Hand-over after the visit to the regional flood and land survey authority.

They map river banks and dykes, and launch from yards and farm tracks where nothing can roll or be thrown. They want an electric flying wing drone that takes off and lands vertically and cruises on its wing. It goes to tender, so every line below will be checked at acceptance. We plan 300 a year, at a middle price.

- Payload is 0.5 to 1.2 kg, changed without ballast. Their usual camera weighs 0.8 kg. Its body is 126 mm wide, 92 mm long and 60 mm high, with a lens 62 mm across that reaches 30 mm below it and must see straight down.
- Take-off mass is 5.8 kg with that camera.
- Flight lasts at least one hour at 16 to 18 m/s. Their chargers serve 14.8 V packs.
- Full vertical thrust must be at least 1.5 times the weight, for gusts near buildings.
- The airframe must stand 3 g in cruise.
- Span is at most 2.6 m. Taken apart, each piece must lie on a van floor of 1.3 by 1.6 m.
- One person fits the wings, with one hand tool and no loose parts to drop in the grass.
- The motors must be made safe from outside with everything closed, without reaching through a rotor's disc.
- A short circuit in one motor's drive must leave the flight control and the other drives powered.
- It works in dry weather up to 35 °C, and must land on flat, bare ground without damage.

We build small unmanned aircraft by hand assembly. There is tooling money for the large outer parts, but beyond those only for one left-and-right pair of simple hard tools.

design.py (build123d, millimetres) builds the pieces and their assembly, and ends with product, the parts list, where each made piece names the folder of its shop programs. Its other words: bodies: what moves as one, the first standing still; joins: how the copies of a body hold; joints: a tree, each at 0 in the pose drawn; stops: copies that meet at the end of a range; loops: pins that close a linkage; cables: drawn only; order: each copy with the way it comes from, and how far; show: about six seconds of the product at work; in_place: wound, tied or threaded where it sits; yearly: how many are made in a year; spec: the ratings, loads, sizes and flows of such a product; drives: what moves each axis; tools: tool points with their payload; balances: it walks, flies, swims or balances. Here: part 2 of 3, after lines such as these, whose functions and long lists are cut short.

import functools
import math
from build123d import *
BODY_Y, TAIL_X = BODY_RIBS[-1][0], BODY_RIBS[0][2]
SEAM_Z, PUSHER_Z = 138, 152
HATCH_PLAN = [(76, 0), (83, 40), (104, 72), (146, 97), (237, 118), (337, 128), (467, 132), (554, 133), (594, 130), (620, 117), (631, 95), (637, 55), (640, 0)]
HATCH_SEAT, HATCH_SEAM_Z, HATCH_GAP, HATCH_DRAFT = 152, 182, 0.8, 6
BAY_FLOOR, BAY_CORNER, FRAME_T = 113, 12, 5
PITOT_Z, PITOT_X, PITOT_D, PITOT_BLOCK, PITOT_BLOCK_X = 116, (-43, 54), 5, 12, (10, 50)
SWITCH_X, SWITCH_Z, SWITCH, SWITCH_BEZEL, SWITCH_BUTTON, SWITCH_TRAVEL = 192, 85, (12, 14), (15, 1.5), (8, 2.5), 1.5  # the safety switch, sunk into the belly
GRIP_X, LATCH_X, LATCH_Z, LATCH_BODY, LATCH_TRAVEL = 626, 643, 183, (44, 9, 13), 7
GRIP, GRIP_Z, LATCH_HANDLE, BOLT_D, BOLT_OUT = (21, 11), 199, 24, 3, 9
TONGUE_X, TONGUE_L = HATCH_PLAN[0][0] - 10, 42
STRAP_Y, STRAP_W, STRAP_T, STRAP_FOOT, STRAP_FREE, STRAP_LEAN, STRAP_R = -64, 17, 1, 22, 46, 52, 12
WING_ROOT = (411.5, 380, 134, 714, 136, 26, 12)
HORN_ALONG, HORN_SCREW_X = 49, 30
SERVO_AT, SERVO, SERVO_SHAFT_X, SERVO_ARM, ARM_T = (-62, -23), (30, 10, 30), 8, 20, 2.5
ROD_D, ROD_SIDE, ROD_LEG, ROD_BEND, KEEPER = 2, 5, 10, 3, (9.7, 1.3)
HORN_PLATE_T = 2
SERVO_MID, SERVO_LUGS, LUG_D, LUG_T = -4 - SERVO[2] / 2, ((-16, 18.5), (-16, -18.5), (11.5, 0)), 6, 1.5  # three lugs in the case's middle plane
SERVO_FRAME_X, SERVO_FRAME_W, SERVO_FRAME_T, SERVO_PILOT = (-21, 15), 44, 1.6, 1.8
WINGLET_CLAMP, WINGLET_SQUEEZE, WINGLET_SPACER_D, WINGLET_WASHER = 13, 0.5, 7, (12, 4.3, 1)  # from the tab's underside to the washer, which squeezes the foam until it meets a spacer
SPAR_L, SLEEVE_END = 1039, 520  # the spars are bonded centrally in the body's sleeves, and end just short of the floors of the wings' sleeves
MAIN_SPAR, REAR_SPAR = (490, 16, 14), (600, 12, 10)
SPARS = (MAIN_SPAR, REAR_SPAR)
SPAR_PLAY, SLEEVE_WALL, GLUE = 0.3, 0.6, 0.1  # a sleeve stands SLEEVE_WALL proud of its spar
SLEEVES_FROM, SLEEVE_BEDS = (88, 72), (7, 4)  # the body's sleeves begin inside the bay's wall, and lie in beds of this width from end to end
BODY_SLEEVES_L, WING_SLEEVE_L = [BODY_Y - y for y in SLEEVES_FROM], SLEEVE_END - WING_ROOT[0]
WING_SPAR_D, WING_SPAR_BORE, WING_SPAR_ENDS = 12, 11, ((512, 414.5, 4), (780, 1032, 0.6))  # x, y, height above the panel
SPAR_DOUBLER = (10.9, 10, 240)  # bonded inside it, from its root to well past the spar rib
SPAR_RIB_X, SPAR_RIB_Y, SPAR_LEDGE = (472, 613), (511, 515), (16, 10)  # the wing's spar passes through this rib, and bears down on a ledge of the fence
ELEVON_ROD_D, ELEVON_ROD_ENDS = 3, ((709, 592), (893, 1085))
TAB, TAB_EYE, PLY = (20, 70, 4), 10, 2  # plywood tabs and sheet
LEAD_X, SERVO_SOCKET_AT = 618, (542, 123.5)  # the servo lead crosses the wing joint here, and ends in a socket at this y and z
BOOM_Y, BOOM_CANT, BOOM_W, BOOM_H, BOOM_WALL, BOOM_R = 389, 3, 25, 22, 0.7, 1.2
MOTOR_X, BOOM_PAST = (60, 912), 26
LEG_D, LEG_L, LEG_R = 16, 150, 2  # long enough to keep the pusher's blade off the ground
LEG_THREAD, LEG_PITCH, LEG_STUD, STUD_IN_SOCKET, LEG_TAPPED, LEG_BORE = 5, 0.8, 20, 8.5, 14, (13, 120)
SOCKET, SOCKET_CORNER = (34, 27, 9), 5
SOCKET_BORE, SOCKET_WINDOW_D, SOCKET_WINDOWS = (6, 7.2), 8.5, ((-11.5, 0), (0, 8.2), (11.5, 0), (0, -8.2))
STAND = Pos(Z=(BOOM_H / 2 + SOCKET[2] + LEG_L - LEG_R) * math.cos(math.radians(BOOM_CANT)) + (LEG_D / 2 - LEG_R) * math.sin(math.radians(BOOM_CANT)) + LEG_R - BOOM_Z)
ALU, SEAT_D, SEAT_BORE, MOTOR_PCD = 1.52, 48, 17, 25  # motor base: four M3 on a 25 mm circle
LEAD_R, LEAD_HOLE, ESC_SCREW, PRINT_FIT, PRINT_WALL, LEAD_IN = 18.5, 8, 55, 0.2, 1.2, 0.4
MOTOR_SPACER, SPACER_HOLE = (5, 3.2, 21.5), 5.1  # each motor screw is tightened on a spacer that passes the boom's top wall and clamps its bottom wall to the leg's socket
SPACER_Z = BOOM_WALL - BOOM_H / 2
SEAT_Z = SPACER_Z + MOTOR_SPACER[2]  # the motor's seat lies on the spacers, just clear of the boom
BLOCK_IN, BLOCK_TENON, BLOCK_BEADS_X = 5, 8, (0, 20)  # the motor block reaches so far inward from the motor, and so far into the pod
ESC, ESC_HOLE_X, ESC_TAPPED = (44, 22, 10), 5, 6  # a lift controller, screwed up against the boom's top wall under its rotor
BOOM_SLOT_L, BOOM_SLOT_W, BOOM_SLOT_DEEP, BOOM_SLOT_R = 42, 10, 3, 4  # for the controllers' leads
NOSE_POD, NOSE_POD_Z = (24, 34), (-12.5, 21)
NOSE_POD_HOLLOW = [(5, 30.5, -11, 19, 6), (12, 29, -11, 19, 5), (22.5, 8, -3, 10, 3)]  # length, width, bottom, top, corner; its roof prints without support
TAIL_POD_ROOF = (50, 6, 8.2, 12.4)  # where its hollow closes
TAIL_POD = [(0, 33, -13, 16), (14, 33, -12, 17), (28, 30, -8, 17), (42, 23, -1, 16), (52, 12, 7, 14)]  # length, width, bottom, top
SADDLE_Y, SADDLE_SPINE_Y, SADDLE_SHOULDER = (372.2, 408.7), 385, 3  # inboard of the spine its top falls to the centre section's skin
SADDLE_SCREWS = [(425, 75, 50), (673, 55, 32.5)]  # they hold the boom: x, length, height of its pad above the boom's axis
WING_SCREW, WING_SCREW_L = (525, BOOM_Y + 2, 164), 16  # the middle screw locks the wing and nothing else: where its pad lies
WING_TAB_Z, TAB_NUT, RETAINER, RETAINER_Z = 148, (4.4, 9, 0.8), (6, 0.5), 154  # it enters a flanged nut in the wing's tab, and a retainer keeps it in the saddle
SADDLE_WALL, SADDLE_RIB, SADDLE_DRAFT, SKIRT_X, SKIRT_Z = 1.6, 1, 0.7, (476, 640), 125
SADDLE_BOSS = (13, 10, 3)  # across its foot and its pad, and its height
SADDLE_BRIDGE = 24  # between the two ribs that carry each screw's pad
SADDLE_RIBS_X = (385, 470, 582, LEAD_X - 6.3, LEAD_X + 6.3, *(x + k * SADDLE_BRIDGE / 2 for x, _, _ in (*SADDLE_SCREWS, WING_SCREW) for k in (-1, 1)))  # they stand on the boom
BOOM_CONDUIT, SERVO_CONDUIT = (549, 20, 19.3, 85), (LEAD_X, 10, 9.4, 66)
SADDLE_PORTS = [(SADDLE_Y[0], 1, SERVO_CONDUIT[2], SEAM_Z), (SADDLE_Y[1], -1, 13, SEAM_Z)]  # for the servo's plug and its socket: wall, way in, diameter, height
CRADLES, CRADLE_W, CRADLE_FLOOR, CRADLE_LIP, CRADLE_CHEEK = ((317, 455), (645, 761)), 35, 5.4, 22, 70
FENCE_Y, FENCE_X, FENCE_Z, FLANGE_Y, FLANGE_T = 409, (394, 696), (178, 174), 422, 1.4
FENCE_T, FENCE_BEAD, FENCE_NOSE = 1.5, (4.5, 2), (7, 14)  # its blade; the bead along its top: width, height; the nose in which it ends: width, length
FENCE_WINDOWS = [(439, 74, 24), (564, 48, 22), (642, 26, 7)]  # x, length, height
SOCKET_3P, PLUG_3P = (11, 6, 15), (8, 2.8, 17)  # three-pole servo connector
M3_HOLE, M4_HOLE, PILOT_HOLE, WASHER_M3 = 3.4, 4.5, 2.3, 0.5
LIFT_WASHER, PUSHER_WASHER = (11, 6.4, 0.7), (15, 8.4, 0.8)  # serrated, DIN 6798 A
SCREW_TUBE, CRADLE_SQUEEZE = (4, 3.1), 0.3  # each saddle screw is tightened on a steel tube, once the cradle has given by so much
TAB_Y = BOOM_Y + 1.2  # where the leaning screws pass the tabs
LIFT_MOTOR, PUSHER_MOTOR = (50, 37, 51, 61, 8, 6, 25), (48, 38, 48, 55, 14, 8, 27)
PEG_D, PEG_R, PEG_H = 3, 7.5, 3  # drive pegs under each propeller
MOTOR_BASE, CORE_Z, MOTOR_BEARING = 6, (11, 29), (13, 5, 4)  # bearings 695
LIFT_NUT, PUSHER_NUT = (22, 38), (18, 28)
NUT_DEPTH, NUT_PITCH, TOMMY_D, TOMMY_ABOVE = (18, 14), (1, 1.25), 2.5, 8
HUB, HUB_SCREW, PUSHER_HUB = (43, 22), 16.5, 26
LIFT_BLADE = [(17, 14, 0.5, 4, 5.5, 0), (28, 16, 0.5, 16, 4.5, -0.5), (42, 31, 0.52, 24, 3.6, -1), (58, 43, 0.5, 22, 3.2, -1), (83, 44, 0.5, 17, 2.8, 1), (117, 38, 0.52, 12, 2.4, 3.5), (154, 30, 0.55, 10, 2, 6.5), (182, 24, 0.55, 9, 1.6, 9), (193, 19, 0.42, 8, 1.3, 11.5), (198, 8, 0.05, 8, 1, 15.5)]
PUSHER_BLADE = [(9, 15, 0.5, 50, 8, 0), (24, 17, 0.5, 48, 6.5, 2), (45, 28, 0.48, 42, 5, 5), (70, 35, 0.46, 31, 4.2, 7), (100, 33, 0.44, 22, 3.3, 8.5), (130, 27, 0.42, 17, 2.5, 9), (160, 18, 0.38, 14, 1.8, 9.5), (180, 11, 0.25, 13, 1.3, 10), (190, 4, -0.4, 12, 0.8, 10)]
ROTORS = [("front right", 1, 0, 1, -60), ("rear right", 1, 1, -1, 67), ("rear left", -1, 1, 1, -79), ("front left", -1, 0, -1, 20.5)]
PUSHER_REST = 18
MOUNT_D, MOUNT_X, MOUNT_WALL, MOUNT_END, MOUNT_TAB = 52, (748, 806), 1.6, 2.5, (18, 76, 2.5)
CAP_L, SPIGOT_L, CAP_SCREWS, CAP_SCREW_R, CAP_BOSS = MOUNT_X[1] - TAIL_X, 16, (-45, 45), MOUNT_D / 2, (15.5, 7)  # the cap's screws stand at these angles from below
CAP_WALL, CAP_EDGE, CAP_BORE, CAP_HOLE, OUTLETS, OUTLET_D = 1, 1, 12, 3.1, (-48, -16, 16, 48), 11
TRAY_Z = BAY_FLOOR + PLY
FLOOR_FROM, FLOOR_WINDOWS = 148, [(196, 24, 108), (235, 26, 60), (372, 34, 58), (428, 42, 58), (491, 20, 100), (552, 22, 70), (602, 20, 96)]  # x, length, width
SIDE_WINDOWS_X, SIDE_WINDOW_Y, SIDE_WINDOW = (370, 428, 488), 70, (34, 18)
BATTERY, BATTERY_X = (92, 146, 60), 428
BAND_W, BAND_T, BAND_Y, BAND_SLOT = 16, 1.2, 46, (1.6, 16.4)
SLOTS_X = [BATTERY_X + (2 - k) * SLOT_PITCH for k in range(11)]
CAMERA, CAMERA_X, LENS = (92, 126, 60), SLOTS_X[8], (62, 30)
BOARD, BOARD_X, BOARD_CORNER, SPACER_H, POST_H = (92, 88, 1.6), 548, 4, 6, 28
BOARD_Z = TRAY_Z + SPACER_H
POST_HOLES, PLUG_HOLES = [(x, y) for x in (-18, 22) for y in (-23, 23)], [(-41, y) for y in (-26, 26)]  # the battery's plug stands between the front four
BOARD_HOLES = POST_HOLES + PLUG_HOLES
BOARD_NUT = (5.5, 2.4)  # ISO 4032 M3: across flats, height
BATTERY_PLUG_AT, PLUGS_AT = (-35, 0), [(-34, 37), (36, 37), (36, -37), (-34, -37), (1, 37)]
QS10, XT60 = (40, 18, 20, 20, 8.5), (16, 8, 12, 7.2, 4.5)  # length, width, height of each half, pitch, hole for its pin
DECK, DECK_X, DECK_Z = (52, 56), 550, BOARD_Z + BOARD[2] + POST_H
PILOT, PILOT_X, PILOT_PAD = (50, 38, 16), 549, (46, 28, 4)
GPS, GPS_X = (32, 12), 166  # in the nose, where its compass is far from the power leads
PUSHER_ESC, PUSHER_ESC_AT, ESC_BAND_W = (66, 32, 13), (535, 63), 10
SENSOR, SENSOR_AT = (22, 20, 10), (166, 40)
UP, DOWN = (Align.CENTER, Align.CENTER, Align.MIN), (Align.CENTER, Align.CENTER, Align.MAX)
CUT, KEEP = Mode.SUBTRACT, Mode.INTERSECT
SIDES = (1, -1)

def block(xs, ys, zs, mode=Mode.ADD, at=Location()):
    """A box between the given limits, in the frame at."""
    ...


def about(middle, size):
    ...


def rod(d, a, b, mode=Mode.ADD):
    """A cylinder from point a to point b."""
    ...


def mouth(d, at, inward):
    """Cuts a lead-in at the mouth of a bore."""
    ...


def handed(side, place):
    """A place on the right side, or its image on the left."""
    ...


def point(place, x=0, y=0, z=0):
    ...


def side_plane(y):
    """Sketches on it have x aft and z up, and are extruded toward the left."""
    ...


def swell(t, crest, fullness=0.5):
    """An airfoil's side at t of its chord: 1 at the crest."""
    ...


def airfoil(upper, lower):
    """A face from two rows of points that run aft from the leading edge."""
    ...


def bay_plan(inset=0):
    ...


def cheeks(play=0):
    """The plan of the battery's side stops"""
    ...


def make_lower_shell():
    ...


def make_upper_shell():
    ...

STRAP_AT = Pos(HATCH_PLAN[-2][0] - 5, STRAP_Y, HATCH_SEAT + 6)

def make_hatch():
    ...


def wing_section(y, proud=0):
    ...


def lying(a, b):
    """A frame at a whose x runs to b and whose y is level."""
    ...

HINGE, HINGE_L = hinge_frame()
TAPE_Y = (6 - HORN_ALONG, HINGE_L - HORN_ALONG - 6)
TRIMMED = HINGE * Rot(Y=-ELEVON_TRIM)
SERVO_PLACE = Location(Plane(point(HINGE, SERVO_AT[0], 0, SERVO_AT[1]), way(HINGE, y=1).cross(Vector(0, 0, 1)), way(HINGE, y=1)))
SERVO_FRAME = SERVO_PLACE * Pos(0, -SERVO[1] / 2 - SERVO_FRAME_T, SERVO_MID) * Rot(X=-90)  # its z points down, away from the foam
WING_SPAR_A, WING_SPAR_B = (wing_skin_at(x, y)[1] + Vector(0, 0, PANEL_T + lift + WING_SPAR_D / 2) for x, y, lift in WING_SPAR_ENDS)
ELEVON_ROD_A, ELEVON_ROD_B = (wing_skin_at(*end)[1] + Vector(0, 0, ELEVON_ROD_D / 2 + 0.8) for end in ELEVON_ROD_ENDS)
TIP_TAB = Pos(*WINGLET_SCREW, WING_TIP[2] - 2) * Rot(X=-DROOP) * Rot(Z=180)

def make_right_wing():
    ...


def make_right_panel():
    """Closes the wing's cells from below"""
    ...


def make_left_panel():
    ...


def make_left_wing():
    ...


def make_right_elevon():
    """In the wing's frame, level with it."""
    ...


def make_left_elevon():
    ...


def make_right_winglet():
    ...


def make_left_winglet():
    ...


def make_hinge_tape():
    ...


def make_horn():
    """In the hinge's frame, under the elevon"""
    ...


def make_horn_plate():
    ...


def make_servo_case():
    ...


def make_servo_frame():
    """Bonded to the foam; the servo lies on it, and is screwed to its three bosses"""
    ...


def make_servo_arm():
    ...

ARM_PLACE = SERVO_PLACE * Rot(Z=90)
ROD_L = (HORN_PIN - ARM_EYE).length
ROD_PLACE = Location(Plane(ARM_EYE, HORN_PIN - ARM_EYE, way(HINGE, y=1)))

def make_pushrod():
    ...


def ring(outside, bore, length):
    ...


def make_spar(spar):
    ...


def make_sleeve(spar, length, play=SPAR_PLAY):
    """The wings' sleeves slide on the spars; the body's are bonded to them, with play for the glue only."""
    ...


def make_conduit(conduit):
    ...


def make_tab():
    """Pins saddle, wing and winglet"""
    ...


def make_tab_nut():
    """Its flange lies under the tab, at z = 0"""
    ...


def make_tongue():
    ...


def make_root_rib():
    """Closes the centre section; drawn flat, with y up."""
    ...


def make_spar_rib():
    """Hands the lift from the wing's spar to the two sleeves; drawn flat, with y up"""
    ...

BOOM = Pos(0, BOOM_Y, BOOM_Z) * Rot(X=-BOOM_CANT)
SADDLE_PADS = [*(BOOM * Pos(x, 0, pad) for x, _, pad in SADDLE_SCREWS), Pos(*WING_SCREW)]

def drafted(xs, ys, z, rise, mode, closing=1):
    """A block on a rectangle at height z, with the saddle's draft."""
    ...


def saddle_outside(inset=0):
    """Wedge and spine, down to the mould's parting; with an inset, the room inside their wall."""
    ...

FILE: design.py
@functools.cache
def saddle_hollows():
    """All that is sunk into the saddle from below"""
    (inner, outer), tab_top, wing_tab_top = SADDLE_Y, SEAM_Z + TAB[2] + GLUE, WING_TAB_Z + TAB[2] + GLUE
    with BuildPart() as seat:
        block((300, 800), (-40, 40), (-20, BOOM_H / 2), at=BOOM)
        for ys in ((inner - 30, inner + SADDLE_WALL), (outer - SADDLE_WALL, outer + 30)):
            drafted(SKIRT_X, ys, SKIRT_Z - 30, 40, CUT, -1)
    with BuildPart() as room:
        add(saddle_outside(SADDLE_WALL))
        for x in SADDLE_RIBS_X:
            drafted(about(x, SADDLE_RIB), (inner, outer), SKIRT_Z + 1, 50, CUT, -1)
        for pad, foot in zip(SADDLE_PADS, (tab_top, SKIRT_Z + 1, wing_tab_top)):
            for y in about(WING_SCREW[1], 9):
                drafted(about(pad.position.X, SADDLE_BRIDGE), about(y, SADDLE_RIB), foot, 40, CUT, -1)
            rod(M4_HOLE, *(point(pad, z=-1.3) + Vector(0, 0, z) for z in (-4, 2)))
        drafted(about(SADDLE_SCREWS[0][0], TAB[0] + 1), (inner - 2, inner + 3), SKIRT_Z, tab_top - SKIRT_Z, Mode.ADD)
        drafted(about(WING_SCREW[0], TAB[0] + 1), (outer - 3, outer + 2), SKIRT_Z, wing_tab_top - SKIRT_Z, Mode.ADD)
        drafted(about(BOOM_CONDUIT[0], BOOM_CONDUIT[2]), (inner - 2, inner + 3), SKIRT_Z, SEAM_Z + XT60[0] / 2 - SKIRT_Z, Mode.ADD)
        add(seat.part)
    return room.part


@functools.cache
def saddle_top():
    """The outside, with a raised boss under each screw's head."""
    with BuildPart() as body:
        add(saddle_outside())
        with Locations(*SADDLE_PADS):
            Cone(SADDLE_BOSS[0] / 2, SADDLE_BOSS[1] / 2, SADDLE_BOSS[2], align=DOWN)
    return body.part


@functools.cache
def make_right_saddle():
    with BuildPart() as saddle:
        add(saddle_top())
        add(saddle_hollows(), mode=CUT)
        for x, d, _ in SPARS:
            rod(d + SPAR_PLAY, (x, 0, SEAM_Z), (x, 500, SEAM_Z), CUT)
        for y, inward, d, z in SADDLE_PORTS:
            shoulder = (LEAD_X, y + inward * (SADDLE_WALL + 1), z)
            rod(d, (LEAD_X, y - inward, z), shoulder, CUT)
            with Locations(Plane(shoulder, z_dir=(0, inward, 0))):
                Cone(d / 2, 0, 0.3 * d, align=UP, mode=CUT)
    return saddle.part


def make_left_saddle():
    return mirror(make_right_saddle(), Plane.XZ)


def cradle(xs, outward):
    """Closes the saddle round the boom from below; its outer end runs out in a slanted lip."""
    lip, inner, floor, step, top = xs[outward > 0], xs[outward > 0] - outward * CRADLE_CHEEK, -BOOM_H / 2 - CRADLE_FLOOR, -3, BOOM_H / 2 - 0.6
    screws, inside, wall = [x for x, _, _ in SADDLE_SCREWS if xs[0] < x < xs[1]], (BOOM_W + PRINT_FIT) / 2, CRADLE_W / 2 - PRINT_WALL
    with BuildPart() as piece:
        block(xs, about(0, CRADLE_W), (floor, step))
        chamfer(piece.edges().filter_by(Axis.X).group_by(Axis.Z)[0], 0.5)
        with BuildSketch(Plane.XZ):
            Polygon((lip, step), (inner, step), (inner, top), (lip - outward * CRADLE_LIP, top), align=None)
        extrude(amount=inside + PRINT_WALL, both=True)
        block(xs, about(0, 2 * inside), (-BOOM_H / 2, BOOM_H), CUT)
        bearers = [xs[0] - 2, *screws, xs[1] + 2]
        for a, b in zip(bearers, bearers[1:]):  # hollow between the bearers
            with BuildSketch(Plane.YZ.offset(a + 3.6)):
                half = [(wall, floor + PRINT_WALL), (wall, step - PRINT_WALL - wall + inside), (inside, step - PRINT_WALL)]
                Polygon(*half, *((-y, z) for y, z in half[::-1]), align=None)
            extrude(amount=b - a - 7.2, mode=CUT)
        with Locations(*((x, 0, 0) for x in screws)):
            Cylinder(M4_HOLE / 2, 2 * BOOM_H, mode=CUT)
    return piece.part


def make_front_cradle():
    return cradle(CRADLES[0], -1)


def make_rear_cradle():
    return cradle(CRADLES[1], 1)


@functools.cache
def make_right_fence():
    """The wing's root rib, with a flange round the foam and the beaded fence on top."""
    root, thick = WING_ROOT[0], WING_ROOT[0] - FENCE_Y
    with BuildPart() as ledge:
        loft([wing_section(y, FLANGE_T / 2) for y in (root - 1, root + SPAR_LEDGE[1])], ruled=True)
        block((-20, 20), about(0, SPAR_LEDGE[0]), (-20, -WING_SPAR_D / 2 - GLUE / 2), KEEP, lying(WING_SPAR_A, WING_SPAR_B))
    with BuildPart() as fence:
        loft([wing_section(y, FLANGE_T + PRINT_FIT) for y in (FENCE_Y, FLANGE_Y)], ruled=True)
        with BuildSketch(side_plane(FENCE_Y)) as blade:
            with BuildLine():
                nose = Polyline((FENCE_X[0] + 8, WING_ROOT[2]), (FENCE_X[0], FENCE_Z[0] - 14))
                Spline(nose @ 1, (FENCE_X[0] + 3, FENCE_Z[0] - 3), (FENCE_X[0] + 12, FENCE_Z[0]), tangents=((0, 1), (1, 0)))
                Line((FENCE_X[0] + 12, FENCE_Z[0]), (FENCE_X[1], FENCE_Z[1]))
                Spline((FENCE_X[1], FENCE_Z[1]), (FENCE_X[1] - 1, FENCE_Z[1] - 13), (FENCE_X[1] + 7, FENCE_Z[1] - 27), (WING_ROOT[3] - 1, WING_ROOT[4]))
                Line((WING_ROOT[3] - 1, WING_ROOT[4]), nose @ 0)
            make_face()
        extrude(amount=FENCE_T, dir=(0, 1, 0))
        crest = lying(Vector(FENCE_X[0] + 12, FENCE_Y, FENCE_Z[0]), Vector(FENCE_X[1], FENCE_Y, FENCE_Z[1]))
        with BuildPart(mode=Mode.PRIVATE) as rim:
            block((-20, FENCE_X[1]), (0, FENCE_BEAD[0]), (-FENCE_BEAD[1], 1), at=crest)
            block((-20, FENCE_NOSE[1] - 12), (0, FENCE_NOSE[0]), (-FENCE_NOSE[1], 1), at=crest)
            extrude(blade.sketch, FENCE_NOSE[0], dir=(0, 1, 0), mode=KEEP)
        add(rim.part)
        loft([wing_section(y, PRINT_FIT) for y in (root, FLANGE_Y + 1)], ruled=True, mode=CUT)
        add(ledge.part)
        with BuildSketch(side_plane(root + 1)):
            for x, d, _ in SPARS:
                with Locations((x, SEAM_Z)):
                    Circle(d / 2 + SPAR_PLAY)
            with Locations((WING_SCREW[0], WING_TAB_Z + TAB[2] / 2)):
                Rectangle(TAB[0] + 2 * GLUE, TAB[2] + 2 * GLUE)
            with Locations((LEAD_X, SEAM_Z)):
                Rectangle(PLUG_3P[0] + 2 * GLUE, PLUG_3P[1] + 2 * GLUE)
            for x, length, high in FENCE_WINDOWS:
                with Locations((x, SEAM_Z + 1)):
                    SlotOverall(length, high)
        extrude(amount=thick + 2, dir=(0, -1, 0), mode=CUT)
        for x, d, _ in SPARS:
            mouth(d + 2 * SPAR_PLAY, (x, FENCE_Y, SEAM_Z), (0, 1, 0))
    return fence.part


def make_left_fence():
    return mirror(make_right_fence(), Plane.XZ)


def make_wing_socket():
    with BuildPart() as socket:
        Box(*SOCKET_3P, align=DOWN)
        Box(PLUG_3P[0] + 0.2, PLUG_3P[1] + 0.2, 7, align=DOWN, mode=CUT)
    return socket.part


def make_servo_plug(tight=0):
    with BuildPart() as plug:
        Box(PLUG_3P[0] + tight, PLUG_3P[1] + tight, PLUG_3P[2], align=UP)
        chamfer(plug.faces().sort_by(Axis.Z)[0].edges(), LEAD_IN)
    return plug.part


def brick(size, corner=1.5):
    """A bought unit in a plain case, standing on z = 0."""
    with BuildPart() as unit:
        with BuildSketch():
            RectangleRounded(*size[:2], corner)
        extrude(amount=size[2])
    return unit.part


def motor_bolts():
    return PolarLocations(MOTOR_PCD / 2, 4, 45)


MOTOR_BOLTS = [Pos(place.position) for place in motor_bolts().locations]
BOOM_X = (MOTOR_X[0] - BOOM_PAST, MOTOR_X[1] + BOOM_PAST)
INWARD = (1, -1)  # from each motor toward the boom's middle


@functools.cache
def make_right_boom():
    with BuildPart() as boom:
        with BuildSketch(Plane.YZ.offset(BOOM_X[0])):
            RectangleRounded(BOOM_W, BOOM_H, BOOM_R)
            RectangleRounded(BOOM_W - 2 * BOOM_WALL, BOOM_H - 2 * BOOM_WALL, BOOM_R - BOOM_WALL, mode=CUT)
        extrude(amount=BOOM_X[1] - BOOM_X[0])
        for x, inward in zip(MOTOR_X, INWARD):
            with Locations((x, 0)), motor_bolts():
                Hole(M3_HOLE / 2)
                Cylinder(SPACER_HOLE / 2, BOOM_H, align=UP, mode=CUT)
            with Locations((x + inward * LEAD_R, 0)):
                Cylinder(LEAD_HOLE / 2, BOOM_H, align=UP, mode=CUT)
            with Locations((x + inward * ESC_SCREW, 0)):
                Cylinder(M3_HOLE / 2, BOOM_H, align=UP, mode=CUT)
        with Locations(*((x, 0) for x, _, _ in SADDLE_SCREWS)):
            Hole(M4_HOLE / 2)
        with BuildSketch(Plane.XY.offset(BOOM_H / 2 - BOOM_SLOT_DEEP)):
            with Locations((BOOM_CONDUIT[0], -BOOM_W / 2)):
                RectangleRounded(BOOM_SLOT_L, 2 * BOOM_SLOT_W, BOOM_SLOT_R)
        extrude(amount=BOOM_SLOT_DEEP, mode=CUT)
    return boom.part


def make_left_boom():
    return mirror(make_right_boom(), Plane.XZ)


POD_FLOOR = BOOM_PAST + BLOCK_TENON + GLUE
BLOCK = (BOOM_W - 2 * BOOM_WALL - 2 * PRINT_FIT, BOOM_H - 2 * BOOM_WALL - 2 * PRINT_FIT)


def make_motor_block():
    """Plugs the boom's end and carries the pod. Its beads take up the play, and two of the motor's spacers pin it"""
    wide, high = BLOCK
    with BuildPart() as plug:
        block((-BLOCK_IN, BOOM_PAST + BLOCK_TENON), about(0, wide), about(0, high))
        chamfer(plug.faces().sort_by(Axis.X)[0].edges() + plug.faces().sort_by(Axis.X)[-1].edges(), 0.4)
        block((-BLOCK_IN, BOOM_PAST + BLOCK_TENON - PRINT_WALL), about(0, wide - 2 * PRINT_WALL), (-high, high / 2 - PRINT_WALL), CUT)
        with BuildSketch():
            with Locations(*((x, side * (wide / 2 + PRINT_FIT - 0.6)) for x in BLOCK_BEADS_X for side in SIDES)):
                Circle(0.6)
        extrude(amount=high / 2 - 0.5, both=True)
        with BuildSketch():
            with Locations(*((bolt.position.X, 2 * bolt.position.Y) for bolt in MOTOR_BOLTS if bolt.position.X > 0)):
                SlotCenterToCenter(MOTOR_PCD * math.sqrt(0.5), MOTOR_SPACER[0] + PRINT_FIT, rotation=90)
        extrude(amount=high, both=True, mode=CUT)
    return plug.part


def pod_socket():
    """Takes the motor block's tenon"""
    block((BOOM_PAST, POD_FLOOR), *(about(0, v + 2 * GLUE) for v in BLOCK), CUT)


def make_nose_pod():
    length, width = NOSE_POD
    with BuildPart() as pod:
        with BuildSketch(Plane.XY.offset(NOSE_POD_Z[0])) as plan:
            with Locations((BOOM_PAST + length / 2, 0)):
                Rectangle(length, width)
            fillet(plan.vertices().group_by(Axis.X)[-1], 14)
        extrude(amount=NOSE_POD_Z[1] - NOSE_POD_Z[0])
        rim = lambda k: pod.faces().sort_by(Axis.Z)[k].edges().filter_by(lambda e: e.center().X > BOOM_PAST + 0.1)
        fillet(rim(-1), 9)
        fillet(rim(0), 3)
        pod_socket()
        for x, wide, low, high, corner in NOSE_POD_HOLLOW:
            with BuildSketch(Plane.YZ.offset(BOOM_PAST + x)):
                with Locations((0, (low + high) / 2)):
                    RectangleRounded(wide, high - low, corner)
        loft(ruled=True, mode=CUT)
    return pod.part


def pod_section(length, width, low, high, inset=0):
    with BuildSketch(Plane.YZ.offset(BOOM_PAST + length)) as section:
        with Locations((0, (low + high) / 2)):
            RectangleRounded(width - 2 * inset, high - low - 2 * inset, min(0.45 * (high - low), 4 + length / 5) - inset)
    return section.sketch


def make_tail_pod():
    wall = PRINT_WALL + 2 * GLUE
    with BuildPart() as pod:
        loft([pod_section(*row) for row in TAIL_POD])
        pod_socket()
        hollow = [pod_section(BLOCK_TENON, *TAIL_POD[1][1:], wall), *(pod_section(*row, wall) for row in TAIL_POD[1:-1]), pod_section(*TAIL_POD_ROOF)]
        loft(hollow, ruled=True, mode=CUT)
    return pod.part


def make_motor_seat():
    with BuildPart() as seat:
        with BuildSketch():
            Circle(SEAT_D / 2)
            Circle(SEAT_BORE / 2, mode=CUT)
            with motor_bolts():
                Circle(M3_HOLE / 2, mode=CUT)
            with PolarLocations(LEAD_R - 0.5, 2):
                Circle(LEAD_HOLE / 2 - 0.4, mode=CUT)
        extrude(amount=ALU)
    return seat.part


def make_leg_socket():
    """Its top lies against the boom, at z = 0; the screw heads sink into its underside."""
    with BuildPart() as socket:
        with BuildSketch():
            RectangleRounded(*SOCKET[:2], SOCKET_CORNER)
            Circle(LEG_THREAD / 2, mode=CUT)
            with Locations(*SOCKET_WINDOWS):
                Circle(SOCKET_WINDOW_D / 2, mode=CUT)
        extrude(amount=-SOCKET[2])
        with Locations(Plane((0, 0, -SOCKET[2]), (1, 0, 0), (0, 0, -1))), motor_bolts():
            CounterBoreHole(M3_HOLE / 2, SOCKET_BORE[0] / 2, SOCKET_BORE[1])
        mouth(LEG_THREAD, (0, 0, -SOCKET[2]), (0, 0, 1))
    return socket.part


def make_leg():
    """Its top is at z = 0; it screws onto a stud in the socket."""
    with BuildPart() as leg:
        Cylinder(LEG_D / 2, LEG_L, align=DOWN)
        fillet(leg.edges().sort_by(Axis.Z)[0], LEG_R)
        rod(LEG_BORE[0], (0, 0, -LEG_L), (0, 0, LEG_BORE[1] - LEG_L), CUT)
        with Locations((0, 0, LEG_BORE[1] - LEG_L)):
            Cone(LEG_BORE[0] / 2, 0, 0.3 * LEG_BORE[0], align=UP, mode=CUT)
        Hole(tap_drill(LEG_THREAD, LEG_PITCH) / 2)
        Cylinder(LEG_THREAD / 2, LEG_TAPPED, align=DOWN, mode=CUT)
        mouth(LEG_THREAD, (0, 0, 0), (0, 0, -1))
    return leg.part


def make_leg_stud():
    with BuildPart() as stud:
        Cylinder(LEG_THREAD / 2, LEG_STUD, align=DOWN)
        chamfer(stud.edges().sort_by(Axis.Z)[0], 0.6)
        with BuildSketch():
            RegularPolygon(1.25, 6, major_radius=False)
        extrude(amount=-3, mode=CUT)
    return stud.part


def motor_stator(motor):
    """Base, bearing tube and twelve-toothed core of a bought outrunner; its mounting face is at z = 0."""
    d, can = motor[:2]
    with BuildPart() as stator:
        Cylinder(d / 2, MOTOR_BASE, align=UP)
        with Locations((0, 0, MOTOR_BASE / 2 + 0.5)), PolarLocations(d / 2, 8, 22.5):
            Box(6, 10, 2.6, mode=CUT)
        Cylinder(8.5, can - 3, align=UP)
        with BuildSketch(Plane.XY.offset(CORE_Z[0])):
            Circle(d / 2 - 5)
            Circle(d / 2 - 6.5, mode=CUT)
            with PolarLocations(d / 2 - 5, 12, 15):
                Rectangle(6, 2, mode=CUT)
            with PolarLocations(d / 4 + 1, 12):
                Rectangle(d / 2 - 13, 2.4)
        extrude(amount=CORE_Z[1] - CORE_Z[0])
        Cylinder(5.5, can, align=UP, mode=CUT)
        Cylinder(MOTOR_BEARING[0] / 2, 1 + MOTOR_BEARING[2], align=UP, mode=CUT)
        rod(MOTOR_BEARING[0], (0, 0, can - 3 - MOTOR_BEARING[2]), (0, 0, can), CUT)
        with motor_bolts():
            Cylinder(1.5, MOTOR_BASE, align=UP, mode=CUT)
    return stator.part


def motor_winding(motor):
    """Twelve coils round the teeth, with their connecting ring"""
    inner, outer = 12, motor[0] / 2 - 7
    with BuildPart() as winding:
        with Locations((0, 0, sum(CORE_Z) / 2)), PolarLocations((inner + outer) / 2, 12):
            Box(outer - inner, 5.8, CORE_Z[1] - CORE_Z[0] + 5)
            Box(outer - inner, 2.4, CORE_Z[1] - CORE_Z[0], mode=CUT)
        with BuildSketch(Plane.XY.offset(CORE_Z[1] + 1.5)):
            Circle(inner + 2)
            Circle(inner - 1, mode=CUT)
        extrude(amount=2)
    return winding.part


def motor_bell(motor):
    """Can with fourteen magnets, vented dome, shaft and propeller adapter."""
    d, can, dome, seat, _, thread, stud = motor
    r, shaft = d / 2, MOTOR_BEARING[1] / 2 - 0.02
    with BuildPart() as bell:
        with BuildSketch(Plane.XZ):
            with BuildLine():
                Polyline((r, can), (r, can - 6), (r - 0.5, can - 6.5), (r, can - 7), (r, MOTOR_BASE + 1), (r - 1.8, MOTOR_BASE + 1), (r - 1.8, can), (r - 8, dome - 3), (3.8, dome - 3), (3.8, can - 2.95), (shaft, can - 2.95), (shaft, 0.95), (3.8, 0.95), (3.8, 0.3), (0, 0.3), (0, seat + stud), (thread / 2 - 0.6, seat + stud), (thread / 2, seat + stud - 0.6), (thread / 2, seat), (12, seat), (12, dome + 2), (r - 7, dome))
                RadiusArc((r - 7, dome), (r, can), 20)
            make_face()
        revolve(axis=Axis.Z)
        with BuildSketch(Plane.XY.offset(CORE_Z[0])):
            with PolarLocations(r - 3, 14):
                Rectangle(2.8, 7)
        extrude(amount=CORE_Z[1] - CORE_Z[0])
        for k in range(8):
            with BuildSketch(Plane(Rot(Z=45 * k) * Pos(r - 4, 0, can - 3) * Rot(X=90) * Rot(Y=90))):
                SlotOverall(12, 3.6)
        extrude(amount=6, mode=CUT)
        with Locations((0, 0, can + 2)), PolarLocations(r - 8.5, 6):
            Cylinder(3.2, dome - can + 2, align=UP, mode=CUT)
        with Locations((0, PEG_R, seat), (0, -PEG_R, seat)):
            Cylinder(PEG_D / 2, PEG_H, align=UP)
    return bell.part


def blade(rows):
    """One blade along +x, for turning anticlockwise and pulling toward +z."""
    faces = []
    for radius, chord, ahead, pitch, thick, rise in rows:
        place = Pos(radius, 0, rise) * Rot(X=pitch)
        sides = [[point(place, 0, chord * (ahead - t), share * thick * swell(t, 0.33) + math.copysign(0.2 * t, share)) for t in (0, 0.04, 0.16, 0.36, 0.64, 1)] for share in (0.65, -0.35)]
        faces.append(airfoil(*sides))
    with BuildPart() as one:
        loft(faces)
    return one.part


def hub_bores(motor, under):
    Cylinder(motor[5] / 2 + 0.03, 40, mode=CUT)
    with Locations((0, PEG_R, under), (0, -PEG_R, under)):
        Cylinder(PEG_D / 2 + 0.05, 2 * PEG_H + 1, mode=CUT)


@functools.cache
def make_anticlockwise_propeller():
    thick = LIFT_MOTOR[4]
    with BuildPart() as propeller:
        with BuildSketch():
            Ellipse(HUB[0] / 2, HUB[1] / 2)
        extrude(amount=thick)
        with Locations((0, 0, thick / 2 - 0.5)), PolarLocations(0, 2):
            add(blade(LIFT_BLADE))
        hub_bores(LIFT_MOTOR, 0)
        with Locations((HUB_SCREW, 0), (-HUB_SCREW, 0)):
            Cylinder(1.5, 30, mode=CUT)
    return propeller.part


def make_clockwise_propeller():
    return mirror(make_anticlockwise_propeller(), Plane.XZ)


def make_pusher_propeller():
    thick = PUSHER_MOTOR[4]
    with BuildPart() as propeller:
        Cylinder(PUSHER_HUB / 2, thick, align=UP)
        with Locations((0, 0, thick / 2)), PolarLocations(0, 2):
            add(blade(PUSHER_BLADE), rotation=(180, 0, 0))
        hub_bores(PUSHER_MOTOR, 0)
    return propeller.part


def make_hub_plate():
    with BuildPart() as plate:
        with BuildSketch():
            RectangleRounded(HUB[0], HUB[1] - 2, 9)
            Circle(LIFT_MOTOR[5] / 2 + 0.15, mode=CUT)
            with Locations((HUB_SCREW, 0), (-HUB_SCREW, 0)):
                Circle(M3_HOLE / 2, mode=CUT)
        extrude(amount=ALU)
    return plate.part


def tap_drill(thread, pitch):
    return round(thread - pitch + 0.001, 1)


def nut_outline(nut):
    """Radius and height at the top of the land, in the middle of the flank, and at the tip."""
    d, length = nut
    return (d / 2, 3), (0.39 * d, 0.55 * length), (2.2, length)


def pointed_nut(nut, thread, pitch, depth):
    """Tightened with a pin through its cross hole."""
    land, flank, tip = nut_outline(nut)
    with BuildPart() as piece:
        with BuildSketch(Plane.XZ):
            with BuildLine():
                Polyline(tip, (0, tip[1]), (0, 0), (land[0], 0), land)
                ThreePointArc(land, flank, tip)
            make_face()
        revolve(axis=Axis.Z)
        Cylinder(thread / 2, depth, align=UP, mode=CUT)
        mouth(thread, (0, 0, 0), (0, 0, 1))
        Cylinder(tap_drill(thread, pitch) / 2, depth + 2 * pitch, align=UP, mode=CUT)
        rod(TOMMY_D, (0, -nut[0], depth + TOMMY_ABOVE), (0, nut[0], depth + TOMMY_ABOVE), CUT)
    return piece.part


def make_lift_nut():
    return pointed_nut(LIFT_NUT, LIFT_MOTOR[5], NUT_PITCH[0], NUT_DEPTH[0])


def make_pusher_nut():
    return pointed_nut(PUSHER_NUT, PUSHER_MOTOR[5], NUT_PITCH[1], NUT_DEPTH[1])


CAP_SCREW_Z = SPIGOT_L / 2 - CAP_L


def make_pusher_mount():
    """Bonded between the shells; its spigot carries the cap. The motor's face is at z = 0, and x is down in the aircraft"""
    front, r, tab = MOUNT_X[0] - MOUNT_X[1], MOUNT_D / 2, MOUNT_TAB[1] / 2
    spigot, tip, (boss_r, boss) = r - CAP_WALL - PRINT_FIT / 2, SPIGOT_L - CAP_L, CAP_BOSS
    with BuildPart() as mount:
        with BuildSketch(Plane.XZ):
            Polygon((r, front), (r, -CAP_L), (spigot, -CAP_L), (spigot, tip - LEAD_IN), (spigot - LEAD_IN, tip), (spigot - MOUNT_WALL, tip), (spigot - MOUNT_WALL, -CAP_L - 2), (r - MOUNT_WALL, -CAP_L - 5), (r - MOUNT_WALL, front), align=None)
        revolve(axis=Axis.Z)
        with BuildSketch(Plane.YZ):
            Polygon((r - 1, front), (tab, front), (tab, front + MOUNT_TAB[0] - tab + r), (r - 1, front + MOUNT_TAB[0]), align=None)
            mirror(about=Plane.YZ)
        extrude(amount=MOUNT_TAB[2])
        for angle in CAP_SCREWS:
            with BuildSketch(Plane(Rot(Z=angle) * Pos(Z=CAP_SCREW_Z) * Rot(X=90))):
                Polygon((boss_r, boss / 2), (boss_r, -boss / 2), (spigot - 0.6, boss_r - spigot - boss / 2), (spigot - 0.6, boss / 2), align=None)
            extrude(amount=boss / 2, both=True)
            rod(PILOT_HOLE, (0, 0, CAP_SCREW_Z), point(Rot(Z=angle), r, 0, CAP_SCREW_Z), CUT)
    return mount.part


OUTLET_Z = (SPIGOT_L - CAP_L - MOUNT_END) / 2


def make_pusher_cap():
    """Aluminium: it carries the motor, sheds its heat, and comes off with it. In the mount's frame."""
    r = MOUNT_D / 2
    with BuildPart() as cap:
        Cylinder(r, CAP_L, align=DOWN)
        chamfer(cap.edges().sort_by(Axis.Z)[-1], CAP_EDGE)
        with Locations((0, 0, -MOUNT_END)):
            Cylinder(r - CAP_WALL, CAP_L, align=DOWN, mode=CUT)
        mouth(MOUNT_D - 2 * CAP_WALL, (0, 0, -CAP_L), (0, 0, 1))
        with BuildSketch():
            Circle(CAP_BORE / 2)
            with motor_bolts():
                Circle(M3_HOLE / 2)
            with PolarLocations(LEAD_R, 4):
                Circle(LEAD_HOLE / 2)
        extrude(amount=-MOUNT_END, mode=CUT)
        for angles, d, z in ((OUTLETS, OUTLET_D, OUTLET_Z), (CAP_SCREWS, CAP_HOLE, CAP_SCREW_Z)):
            for angle in angles:
                rod(d, (0, 0, z), point(Rot(Z=angle), r + 1, 0, z), CUT)
    return cap.part


def make_pitot_holder():
    with BuildPart() as holder:
        with BuildSketch():
            RectangleRounded(PITOT_BLOCK, PITOT_BLOCK, 1.5)
            Circle(PITOT_D / 2 + GLUE, mode=CUT)
        extrude(amount=PITOT_BLOCK_X[1] - PITOT_BLOCK_X[0])
    return holder.part


def make_pitot():
    with BuildPart() as tube:
        Cylinder(PITOT_D / 2, PITOT_X[1] - PITOT_X[0], align=UP)
        fillet(tube.edges().sort_by(Axis.Z)[0], 1.5)
        Cylinder(0.7, PITOT_X[1] - PITOT_X[0], align=UP, mode=CUT)
    return tube.part


def make_hatch_grip():
    """Knob, and below it the keeper that the latch bolt enters; the bolt's axis is at z = 0."""
    top, back = GRIP_Z - LATCH_Z, HATCH_PLAN[-1][0] - GRIP_X - 0.6
    with BuildPart() as grip:
        with BuildSketch(Plane.XZ):
            Polygon((0, top), (6, top), (GRIP[0] / 2, top + 5), (GRIP[0] / 2, top + GRIP[1] - 2), (GRIP[0] / 2 - 2, top + GRIP[1]), (5, top + GRIP[1]), (4, top + GRIP[1] - 1), (0, top + GRIP[1] - 1), align=None)
        revolve(axis=Axis.Z)
        block((-8, back), about(0, 12), (-5, top))
        rod(BOLT_D + 0.3, (back - 8, 0, 0), (back, 0, 0), CUT)
    return grip.part


def make_latch_body():
    with BuildPart() as body:
        block((0, LATCH_BODY[0]), about(0, LATCH_BODY[1]), (-4, LATCH_BODY[2] - 4))
        rod(BOLT_D + 0.1, (0, 0, 0), (LATCH_BODY[0] - 2, 0, 0), CUT)
        block((LATCH_HANDLE - 1.5, LATCH_HANDLE + 1.5 + LATCH_TRAVEL), about(0, 2.6), (0, 20), CUT)
    return body.part


def make_latch_bolt():
    with BuildPart() as bolt:
        rod(BOLT_D, (-BOLT_OUT, 0, 0), (LATCH_HANDLE + 14, 0, 0))
        chamfer(bolt.edges().sort_by(Axis.X)[0], 0.7)
        block(about(LATCH_HANDLE, 3), about(0, 2.4), (0, LATCH_BODY[2] + 3))
    return bolt.part

def make_pull_strap():
    lean = math.radians(STRAP_LEAN)
    tangent = STRAP_R * math.tan(lean / 2)
    corner, reach = STRAP_FOOT + tangent, STRAP_FREE + tangent
    with BuildPart() as strap:
        with BuildSketch(Plane.XZ):
            with BuildLine():
                face = FilletPolyline((0, 0), (0, corner), (reach * math.sin(lean), corner + reach * math.cos(lean)), radius=STRAP_R)
                offset(face, amount=STRAP_T, side=Side.LEFT)
            make_face()
        extrude(amount=STRAP_W / 2, both=True)
    return strap.part


def make_bay_floor():
    """One sheet under camera, battery and board; the battery's side stops locate it"""
    with BuildPart() as floor:
        with BuildSketch():
            add(bay_plan(1))
            Rectangle(2 * FLOOR_FROM, BODY_Y, mode=CUT)
            add(cheeks(0.5), mode=CUT)
            with Locations((CAMERA_X, 0)):
                Circle(LENS[0] / 2 + 2, mode=CUT)
            for x, length, width in FLOOR_WINDOWS:
                with Locations((x, 0)):
                    RectangleRounded(length, width, 6, mode=CUT)
            with Locations(*((x, side * SIDE_WINDOW_Y) for x in SIDE_WINDOWS_X for side in SIDES)):
                RectangleRounded(*SIDE_WINDOW, 6, mode=CUT)
            with Locations((BOARD_X, 0)), Locations(*BOARD_HOLES):
                Circle(1.6, mode=CUT)
            with Locations(*((x, side * BAND_Y) for x in SLOTS_X for side in SIDES)):
                Rectangle(*BAND_SLOT, mode=CUT)
            with Locations(PUSHER_ESC_AT), GridLocations(0, PUSHER_ESC[1] + BAND_T, 1, 2):
                Rectangle(ESC_BAND_W + 0.4, BAND_SLOT[0], mode=CUT)
        extrude(amount=PLY, dir=(0, 0, 1))
    return floor.part


def make_deck():
    with BuildPart() as deck:
        with BuildSketch():
            RectangleRounded(*DECK, 5)
            with Locations((BOARD_X - DECK_X, 0)), Locations(*POST_HOLES):
                Circle(1.6, mode=CUT)
        extrude(amount=PLY)
    return deck.part


def make_power_board():
    with BuildPart() as board:
        with BuildSketch():
            RectangleRounded(*BOARD[:2], BOARD_CORNER)
            with Locations(*BOARD_HOLES):
                Circle(1.6, mode=CUT)
            with Locations(BATTERY_PLUG_AT), GridLocations(0, QS10[3], 1, 2):
                Circle(QS10[4] / 2, mode=CUT)
            with Locations(*PLUGS_AT), GridLocations(XT60[3], 0, 2, 1):
                Circle(XT60[4] / 2, mode=CUT)
        extrude(amount=BOARD[2])
    return board.part


def connector_outline(size, inset=0):
    """Two corners are cut off, so that it mates one way only."""
    with BuildSketch() as outline:
        Rectangle(size[0] - 2 * inset, size[1] - 2 * inset)
        chamfer(outline.vertices().group_by(Axis.X)[0], 2.2 - inset / 2)
    return outline.sketch


def make_socket(size):
    with BuildPart() as socket:
        extrude(connector_outline(size), size[2])
        extrude(Pos(Z=size[2] / 2) * connector_outline(size, 1), size[2], mode=CUT)
    return socket.part


def make_plug(size):
    with BuildPart() as plug:
        extrude(connector_outline(size), size[2])
        extrude(connector_outline(size, 0.98), 0.5 - size[2] / 2)
    return plug.part


def make_board_nut():
    """Plain: the glue under its screw's head bears no lock nut's drag"""
    with BuildPart() as nut:
        with BuildSketch():
            RegularPolygon(BOARD_NUT[0] / 2, 6, major_radius=False)
            Circle(1.5, mode=CUT)
        extrude(amount=BOARD_NUT[1])
    return nut.part


def make_post():
    with BuildPart() as post:
        with BuildSketch():
            RegularPolygon(2.75, 6, major_radius=False)
            Circle(1.5, mode=CUT)
        extrude(amount=POST_H)
    return post.part


def make_lift_controller():
    """Its top, at z = 0, is an aluminium heat plate with a tapped hole."""
    with BuildPart() as controller:
        with Locations((-ESC_HOLE_X, 0)):
            Box(*ESC, align=DOWN)
        chamfer(controller.edges().filter_by(Axis.Z), 1.5)
        Cylinder(1.5, ESC_TAPPED, align=DOWN, mode=CUT)
    return controller.part


def make_pusher_controller():
    with BuildPart() as controller:
        add(brick(PUSHER_ESC, 2))
        with Locations((0, 0, PUSHER_ESC[2])), GridLocations(0, 4, 1, 6):
            Box(PUSHER_ESC[0] - 16, 2, 4, mode=CUT)
    return controller.part


def make_switch_body():
    """Its bezel bears at z = 0, and faces down."""
    with BuildPart() as body:
        Cylinder(SWITCH[0] / 2, SWITCH[1], align=UP)
        Cylinder(SWITCH_BEZEL[0] / 2, SWITCH_BEZEL[1], align=DOWN)
        rod(SWITCH_BUTTON[0] + 0.2, (0, 0, -SWITCH_BEZEL[1]), (0, 0, SWITCH_BUTTON[1] + SWITCH_TRAVEL), CUT)
    return body.part


def make_switch_button():
    with BuildPart() as button:
        Cylinder(SWITCH_BUTTON[0] / 2, 2 * SWITCH_BUTTON[1])
        fillet(button.edges().sort_by(Axis.Z)[0], 0.8)
    return button.part


def make_camera():
    with BuildPart() as camera:
        add(brick(CAMERA, 6))
        Cylinder(LENS[0] / 2, LENS[1], align=DOWN)
        with Locations((0, 0, -LENS[1])):
            Cylinder(LENS[0] / 2 - 6, 3, align=UP, mode=CUT)
    return camera.part


def make_band(wide, tall, width):
    """A hook-and-loop strap round a unit and the floor."""
    high = tall + PLY
    with BuildPart() as band:
        with BuildSketch(Plane.XZ):
            with Locations((0, high / 2 - PLY)):
                RectangleRounded(wide + 2 * BAND_T, high + 2 * BAND_T, BAND_T)
                Rectangle(wide, high, mode=CUT)
        extrude(amount=width / 2, both=True)
    return band.part


def make_receiver_puck():
    with BuildPart() as puck:
        Cylinder(GPS[0] / 2, GPS[1], align=UP)
        fillet(puck.edges().sort_by(Axis.Z)[-1], 3)
    return puck.part


def make_screw(d, length, head_d, head_h, key, domed=False):
    with BuildPart() as screw:
        Cylinder(head_d / 2, head_h, align=UP)
        fillet(screw.edges().sort_by(Axis.Z)[-1], 0.75 * head_h if domed else 0.3)
        Cylinder(d / 2, length, align=DOWN)
        with BuildSketch(Plane.XY.offset(head_h)):
            RegularPolygon(key / 2, 6, major_radius=False)
        extrude(amount=-0.55 * head_h, mode=CUT)
    return screw.part


def make_lock_nut(d, flats, hexagon, high):
    with BuildPart() as nut:
        with BuildSketch():
            RegularPolygon(flats / 2, 6, major_radius=False)
        extrude(amount=hexagon)
        Cylinder(0.44 * flats, high, align=UP)
        Hole(d / 2)
    return nut.part


def both(place):
    """Right, then left."""
    return [handed(side, place) for side in SIDES]


def spanwise(x, y):
    return Pos(x, y, SEAM_Z) * Rot(X=-90)


STATION_AT = [handed(side, BOOM * Pos(MOTOR_X[end]) * Rot(Z=180 * (1 - end))) for _, side, end, _, _ in ROTORS]  # x points to the boom's end
MOTOR_AT = [station * Pos(Z=SEAT_Z + ALU) for station in STATION_AT]
ROTOR_AT = [motor * Rot(Z=angle - 180 * (1 - end)) for motor, (_, _, end, _, angle) in zip(MOTOR_AT, ROTORS)]
HUB_AT = [rotor * Pos(Z=LIFT_MOTOR[3]) for rotor in ROTOR_AT]
PUSHER_AT = Pos(MOUNT_X[1], 0, PUSHER_Z) * Rot(Y=90)
PUSHER_ROTOR_AT = PUSHER_AT * Rot(Z=90 + PUSHER_REST)
BOARD_AT = Pos(BOARD_X, 0, BOARD_Z)
BATTERY_SOCKET_AT = BOARD_AT * Pos(*BATTERY_PLUG_AT, BOARD[2]) * Rot(Z=90)
SOCKETS_AT = [BOARD_AT * Pos(x, y, BOARD[2]) for x, y in PLUGS_AT]
PILOT_Z = DECK_Z + PLY + PILOT_PAD[2]
ESC_AT = [station * Pos(-ESC_SCREW, 0, BOOM_H / 2 - BOOM_WALL) for station in STATION_AT]
FLIP = Rot(X=180)
CRADLE_BOTTOM = -BOOM_H / 2 - CRADLE_FLOOR
SCREW_TUBES_L = [pad - CRADLE_BOTTOM - CRADLE_SQUEEZE for _, _, pad in SADDLE_SCREWS]
CAP_SCREWS_AT = [PUSHER_AT * Rot(Z=angle) * Pos(CAP_SCREW_R, 0, CAP_SCREW_Z) * Rot(Y=90) for angle in CAP_SCREWS]
SERVO_SOCKET_PLACE = Pos(LEAD_X, *SERVO_SOCKET_AT) * Rot(X=-90)
PLUG_IN = 6.5

if __name__ == "__main__":
    tab, keeper, bearing, band = make_tab(), ring(KEEPER[0], ROD_D - 0.04, KEEPER[1]), ring(*MOTOR_BEARING), make_band(BATTERY[0], BATTERY[2], BAND_W)
    cap_m3 = lambda length: make_screw(3, length, 5.5, 3, 2.5)
    button_m3 = lambda length: make_screw(3, length, 5.7, 1.65, 2, True)
    tapping = lambda length: make_screw(2.9, length, 5.5, 2.4, 2, True)
    copies = lambda piece, places: [STAND * place * piece for place in places]
    bearings = lambda place, motor: [place * Pos(Z=z) for z in (1, motor[1] - 3 - MOTOR_BEARING[2])]
    pads = [both(pad) for pad in SADDLE_PADS]
    floors = [both(BOOM * Pos(x, 0, CRADLE_BOTTOM)) for x, _, _ in SADDLE_SCREWS]
    raised = lambda places, z: [place * Pos(Z=z) for place in places]
    assembly = Compound(children=[
        STAND * make_lower_shell(),  # Lower shell-1
        STAND * make_upper_shell(),  # Upper shell-1
        STAND * make_hatch(),  # Hatch-1
        STAND * Pos(TONGUE_X, 0, HATCH_SEAT) * make_tongue(),  # Hatch tongue-1
        STAND * Pos(GRIP_X, 0, LATCH_Z) * make_hatch_grip(),  # Hatch grip-1
        STAND * STRAP_AT * make_pull_strap(),  # Pull strap-1
        STAND * Pos(LATCH_X, 0, LATCH_Z) * make_latch_body(),  # Latch body-1
        STAND * Pos(LATCH_X, 0, LATCH_Z) * make_latch_bolt(),  # Latch bolt-1
        STAND * Pos(PITOT_BLOCK_X[0], 0, PITOT_Z) * Rot(Y=90) * make_pitot_holder(),  # Pitot holder-1
        STAND * Pos(PITOT_X[0], 0, PITOT_Z) * Rot(Y=90) * make_pitot(),  # Pitot tube-1
        STAND * Pos(*SENSOR_AT, TRAY_Z) * brick(SENSOR),  # Airspeed sensor-1
        STAND * Pos(SWITCH_X, 0, SWITCH_Z) * make_switch_body(),  # Safety switch-1
        STAND * Pos(SWITCH_X, 0, SWITCH_Z) * make_switch_button(),  # Safety button-1
        *copies(make_root_rib(), [Location(side_plane(y)) for y in (BODY_Y + PLY, -BODY_Y)]),  # Root rib
        STAND * spanwise(MAIN_SPAR[0], -SPAR_L / 2) * make_spar(MAIN_SPAR),  # Main spar-1
        STAND * spanwise(REAR_SPAR[0], -SPAR_L / 2) * make_spar(REAR_SPAR),  # Rear spar-1
        *copies(make_sleeve(MAIN_SPAR, BODY_SLEEVES_L[0], 2 * GLUE), both(spanwise(MAIN_SPAR[0], SLEEVES_FROM[0]))),  # Main body sleeve
        *copies(make_sleeve(REAR_SPAR, BODY_SLEEVES_L[1], 2 * GLUE), both(spanwise(REAR_SPAR[0], SLEEVES_FROM[1]))),  # Rear body sleeve
        *copies(make_conduit(BOOM_CONDUIT), both(spanwise(BOOM_CONDUIT[0], BOOM_CONDUIT[3]))),  # Boom conduit
        *copies(make_conduit(SERVO_CONDUIT), both(spanwise(SERVO_CONDUIT[0], SERVO_CONDUIT[3]))),  # Servo conduit
        *copies(make_sleeve(MAIN_SPAR, WING_SLEEVE_L), both(spanwise(MAIN_SPAR[0], WING_ROOT[0]))),  # Main wing sleeve
        *copies(make_sleeve(REAR_SPAR, WING_SLEEVE_L), both(spanwise(REAR_SPAR[0], WING_ROOT[0]))),  # Rear wing sleeve
        *copies(tab, [Pos(SADDLE_SCREWS[0][0], side * TAB_Y, SEAM_Z) * Rot(Z=90 + 90 * side) for side in SIDES]),  # Tab
        *copies(tab, [Pos(WING_SCREW[0], side * WING_SCREW[1], WING_TAB_Z) * Rot(Z=90 - 90 * side) for side in SIDES]),  # Tab
        *copies(tab, [TIP_TAB, handed(-1, TIP_TAB) * Rot(Z=180)]),  # Tab
        *copies(make_tab_nut(), both(Pos(*WING_SCREW[:2], WING_TAB_Z))),  # Tab nut
        *copies(make_spar_rib(), [Location(side_plane(y)) for y in (SPAR_RIB_Y[1], -SPAR_RIB_Y[0])]),  # Spar rib
        STAND * make_right_wing(),  # Right wing-1
        STAND * make_left_wing(),  # Left wing-1
        STAND * make_right_panel(),  # Right panel-1
        STAND * make_left_panel(),  # Left panel-1
        STAND * make_right_fence(),  # Right fence-1
        STAND * make_left_fence(),  # Left fence-1
        STAND * make_right_winglet(),  # Right winglet-1
        STAND * make_left_winglet(),  # Left winglet-1
        *copies(ring(WINGLET_SPACER_D, 4.3, WINGLET_CLAMP - TAB[2]), both(TIP_TAB * Pos(Z=TAB[2]))),  # Winglet spacer
        *copies(make_lock_nut(4, 7, 3.2, 5), both(TIP_TAB * FLIP)),  # Winglet nut
        *copies(ring(*WINGLET_WASHER), both(TIP_TAB * Pos(Z=WINGLET_CLAMP))),  # Winglet washer
        *copies(make_screw(4, 20, 7.6, 2.2, 2.5, True), both(TIP_TAB * Pos(Z=WINGLET_CLAMP + WINGLET_WASHER[2]))),  # Winglet screw
        *copies(ring(WING_SPAR_D, WING_SPAR_BORE, (WING_SPAR_B - WING_SPAR_A).length), both(lying(WING_SPAR_A, WING_SPAR_B) * Rot(Y=90))),  # Wing spar
        *copies(ring(*SPAR_DOUBLER), both(lying(WING_SPAR_A, WING_SPAR_B) * Rot(Y=90))),  # Spar doubler
        STAND * TRIMMED * HINGE.inverse() * make_right_elevon(),  # Right elevon-1
        STAND * handed(-1, TRIMMED * HINGE.inverse()) * make_left_elevon(),  # Left elevon-1
        *copies(ring(ELEVON_ROD_D, ELEVON_ROD_D - 1, (ELEVON_ROD_B - ELEVON_ROD_A).length), both(TRIMMED * HINGE.inverse() * lying(ELEVON_ROD_A, ELEVON_ROD_B) * Rot(Y=90))),  # Elevon stiffener
        *copies(make_hinge_tape(), both(HINGE * Pos(Y=sum(TAPE_Y) / 2))),  # Hinge tape
        *copies(make_horn(), both(TRIMMED)),  # Horn
        *copies(make_horn_plate(), both(TRIMMED * Pos(HORN_SCREW_X))),  # Horn plate
        *copies(tapping(22), both(TRIMMED * Pos(HORN_SCREW_X, 0, HORN_PLATE_T))),  # Horn screw
        *copies(make_servo_frame(), both(SERVO_FRAME)),  # Servo frame
        *copies(make_servo_case(), both(SERVO_PLACE)),  # Servo case
        *copies(make_screw(2.2, 6.5, 4.2, 1.8, 1.5, True), [frame * Pos(x, y, SERVO_FRAME_T + (SERVO[1] + LUG_T) / 2) for frame in both(SERVO_FRAME) for x, y in SERVO_LUGS]),  # Servo screw
        *copies(make_servo_arm(), both(ARM_PLACE)),  # Servo arm
        *copies(make_pushrod(), both(ROD_PLACE)),  # Pushrod
        *copies(keeper, [place for x in (0, ROD_L) for place in both(ROD_PLACE * Pos(x, 0, -ARM_T / 2 - 0.3 - KEEPER[1]))]),  # Rod keeper
        *copies(make_servo_plug(), both(spanwise(LEAD_X, SADDLE_Y[1] - PLUG_IN))),  # Wing plug
        *copies(make_wing_socket(), both(spanwise(LEAD_X, SADDLE_Y[1])) + both(SERVO_SOCKET_PLACE)),  # Wing socket
        *copies(make_servo_plug(tight=0.24), both(SERVO_SOCKET_PLACE * Pos(Z=-PLUG_IN))),  # Servo plug
        STAND * make_right_saddle(),  # Right saddle-1
        STAND * make_left_saddle(),  # Left saddle-1
        STAND * BOOM * make_right_boom(),  # Right boom-1
        STAND * handed(-1, BOOM) * make_left_boom(),  # Left boom-1
        *copies(make_front_cradle(), both(BOOM)),  # Front cradle
        *copies(make_rear_cradle(), both(BOOM)),  # Rear cradle
        *copies(cap_m3(SADDLE_SCREWS[0][1]), raised(pads[0], WASHER_M3)),  # Front saddle screw
        *copies(cap_m3(SADDLE_SCREWS[1][1]), raised(pads[1], WASHER_M3)),  # Rear saddle screw
        *copies(cap_m3(WING_SCREW_L), raised(pads[2], WASHER_M3)),  # Wing screw
        *copies(ring(RETAINER[0], 2.96, RETAINER[1]), both(Pos(*WING_SCREW[:2], RETAINER_Z))),  # Screw retainer
        *copies(ring(*SCREW_TUBE, SCREW_TUBES_L[0]), floors[0]),  # Front screw tube
        *copies(ring(*SCREW_TUBE, SCREW_TUBES_L[1]), floors[1]),  # Rear screw tube
        *copies(ring(7, 3.2, WASHER_M3), sum(pads, []) + raised(sum(floors, []), -WASHER_M3)),  # Saddle washer
        *copies(make_lock_nut(3, 5.5, 2.4, 4), [place * FLIP for place in raised(sum(floors, []), -WASHER_M3)]),  # Lock nut
        *copies(make_motor_block(), STATION_AT),  # Motor block
        *copies(make_nose_pod(), [STATION_AT[0], STATION_AT[3]]),  # Nose pod
        *copies(make_tail_pod(), STATION_AT[1:3]),  # Tail pod
        *copies(make_lift_controller(), ESC_AT),  # Lift controller
        *copies(button_m3(5), raised(ESC_AT, BOOM_WALL)),  # Controller screw
        *copies(ring(*MOTOR_SPACER), [station * bolt * Pos(Z=SPACER_Z) for station in STATION_AT for bolt in MOTOR_BOLTS]),  # Motor spacer
        *copies(make_motor_seat(), [station * Pos(Z=SEAT_Z) for station in STATION_AT]),  # Motor seat
        *copies(make_leg_socket(), [station * Pos(Z=-BOOM_H / 2) for station in STATION_AT]),  # Leg socket
        *copies(make_leg(), [station * Pos(Z=-BOOM_H / 2 - SOCKET[2]) for station in STATION_AT]),  # Leg
        *copies(make_leg_stud(), [place * FLIP for place in raised(STATION_AT, STUD_IN_SOCKET - LEG_STUD - SOCKET[2] - BOOM_H / 2)]),  # Leg stud
        *copies(cap_m3(30), [station * bolt * Pos(Z=SOCKET_BORE[1] - SOCKET[2] - BOOM_H / 2) * FLIP for station in STATION_AT for bolt in MOTOR_BOLTS]),  # Motor screw
        *copies(motor_stator(LIFT_MOTOR), MOTOR_AT),  # Lift stator
        *copies(motor_winding(LIFT_MOTOR), MOTOR_AT),  # Lift winding
        *copies(bearing, [place for motor in MOTOR_AT for place in bearings(motor, LIFT_MOTOR)]),  # Lift bearing
        *copies(motor_bell(LIFT_MOTOR), ROTOR_AT),  # Lift bell
        *copies(make_anticlockwise_propeller(), HUB_AT[0::2]),  # Anticlockwise propeller
        *copies(make_clockwise_propeller(), HUB_AT[1::2]),  # Clockwise propeller
        *copies(make_hub_plate(), [hub * Pos(Z=LIFT_MOTOR[4]) for hub in HUB_AT]),  # Hub plate
        *copies(button_m3(8), [hub * Pos(x, 0, LIFT_MOTOR[4] + ALU) for hub in HUB_AT for x in (HUB_SCREW, -HUB_SCREW)]),  # Hub screw
        *copies(ring(*LIFT_WASHER), raised(HUB_AT, LIFT_MOTOR[4] + ALU)),  # Lift washer
        *copies(make_lift_nut(), raised(HUB_AT, LIFT_MOTOR[4] + ALU + LIFT_WASHER[2])),  # Lift nut
        STAND * PUSHER_AT * make_pusher_mount(),  # Pusher mount-1
        STAND * PUSHER_AT * make_pusher_cap(),  # Pusher cap-1
        *copies(tapping(9.5), CAP_SCREWS_AT),  # Cap screw
        *copies(cap_m3(8), [PUSHER_AT * bolt * Pos(Z=-MOUNT_END) * FLIP for bolt in MOTOR_BOLTS]),  # Pusher screw
        STAND * PUSHER_AT * motor_stator(PUSHER_MOTOR),  # Pusher stator-1
        STAND * PUSHER_AT * motor_winding(PUSHER_MOTOR),  # Pusher winding-1
        *copies(bearing, bearings(PUSHER_AT, PUSHER_MOTOR)),  # Pusher bearing
        STAND * PUSHER_ROTOR_AT * motor_bell(PUSHER_MOTOR),  # Pusher bell-1
        STAND * PUSHER_ROTOR_AT * Pos(Z=PUSHER_MOTOR[3]) * make_pusher_propeller(),  # Pusher propeller-1
        STAND * PUSHER_ROTOR_AT * Pos(Z=PUSHER_MOTOR[3] + PUSHER_MOTOR[4]) * ring(*PUSHER_WASHER),  # Pusher washer-1
        STAND * PUSHER_ROTOR_AT * Pos(Z=PUSHER_MOTOR[3] + PUSHER_MOTOR[4] + PUSHER_WASHER[2]) * make_pusher_nut(),  # Pusher nut-1
        STAND * Pos(Z=BAY_FLOOR) * make_bay_floor(),  # Bay floor-1
        STAND * Pos(CAMERA_X, 0, TRAY_Z) * make_camera(),  # Camera-1
        STAND * Pos(BATTERY_X, 0, TRAY_Z) * brick(BATTERY, 5),  # Battery-1
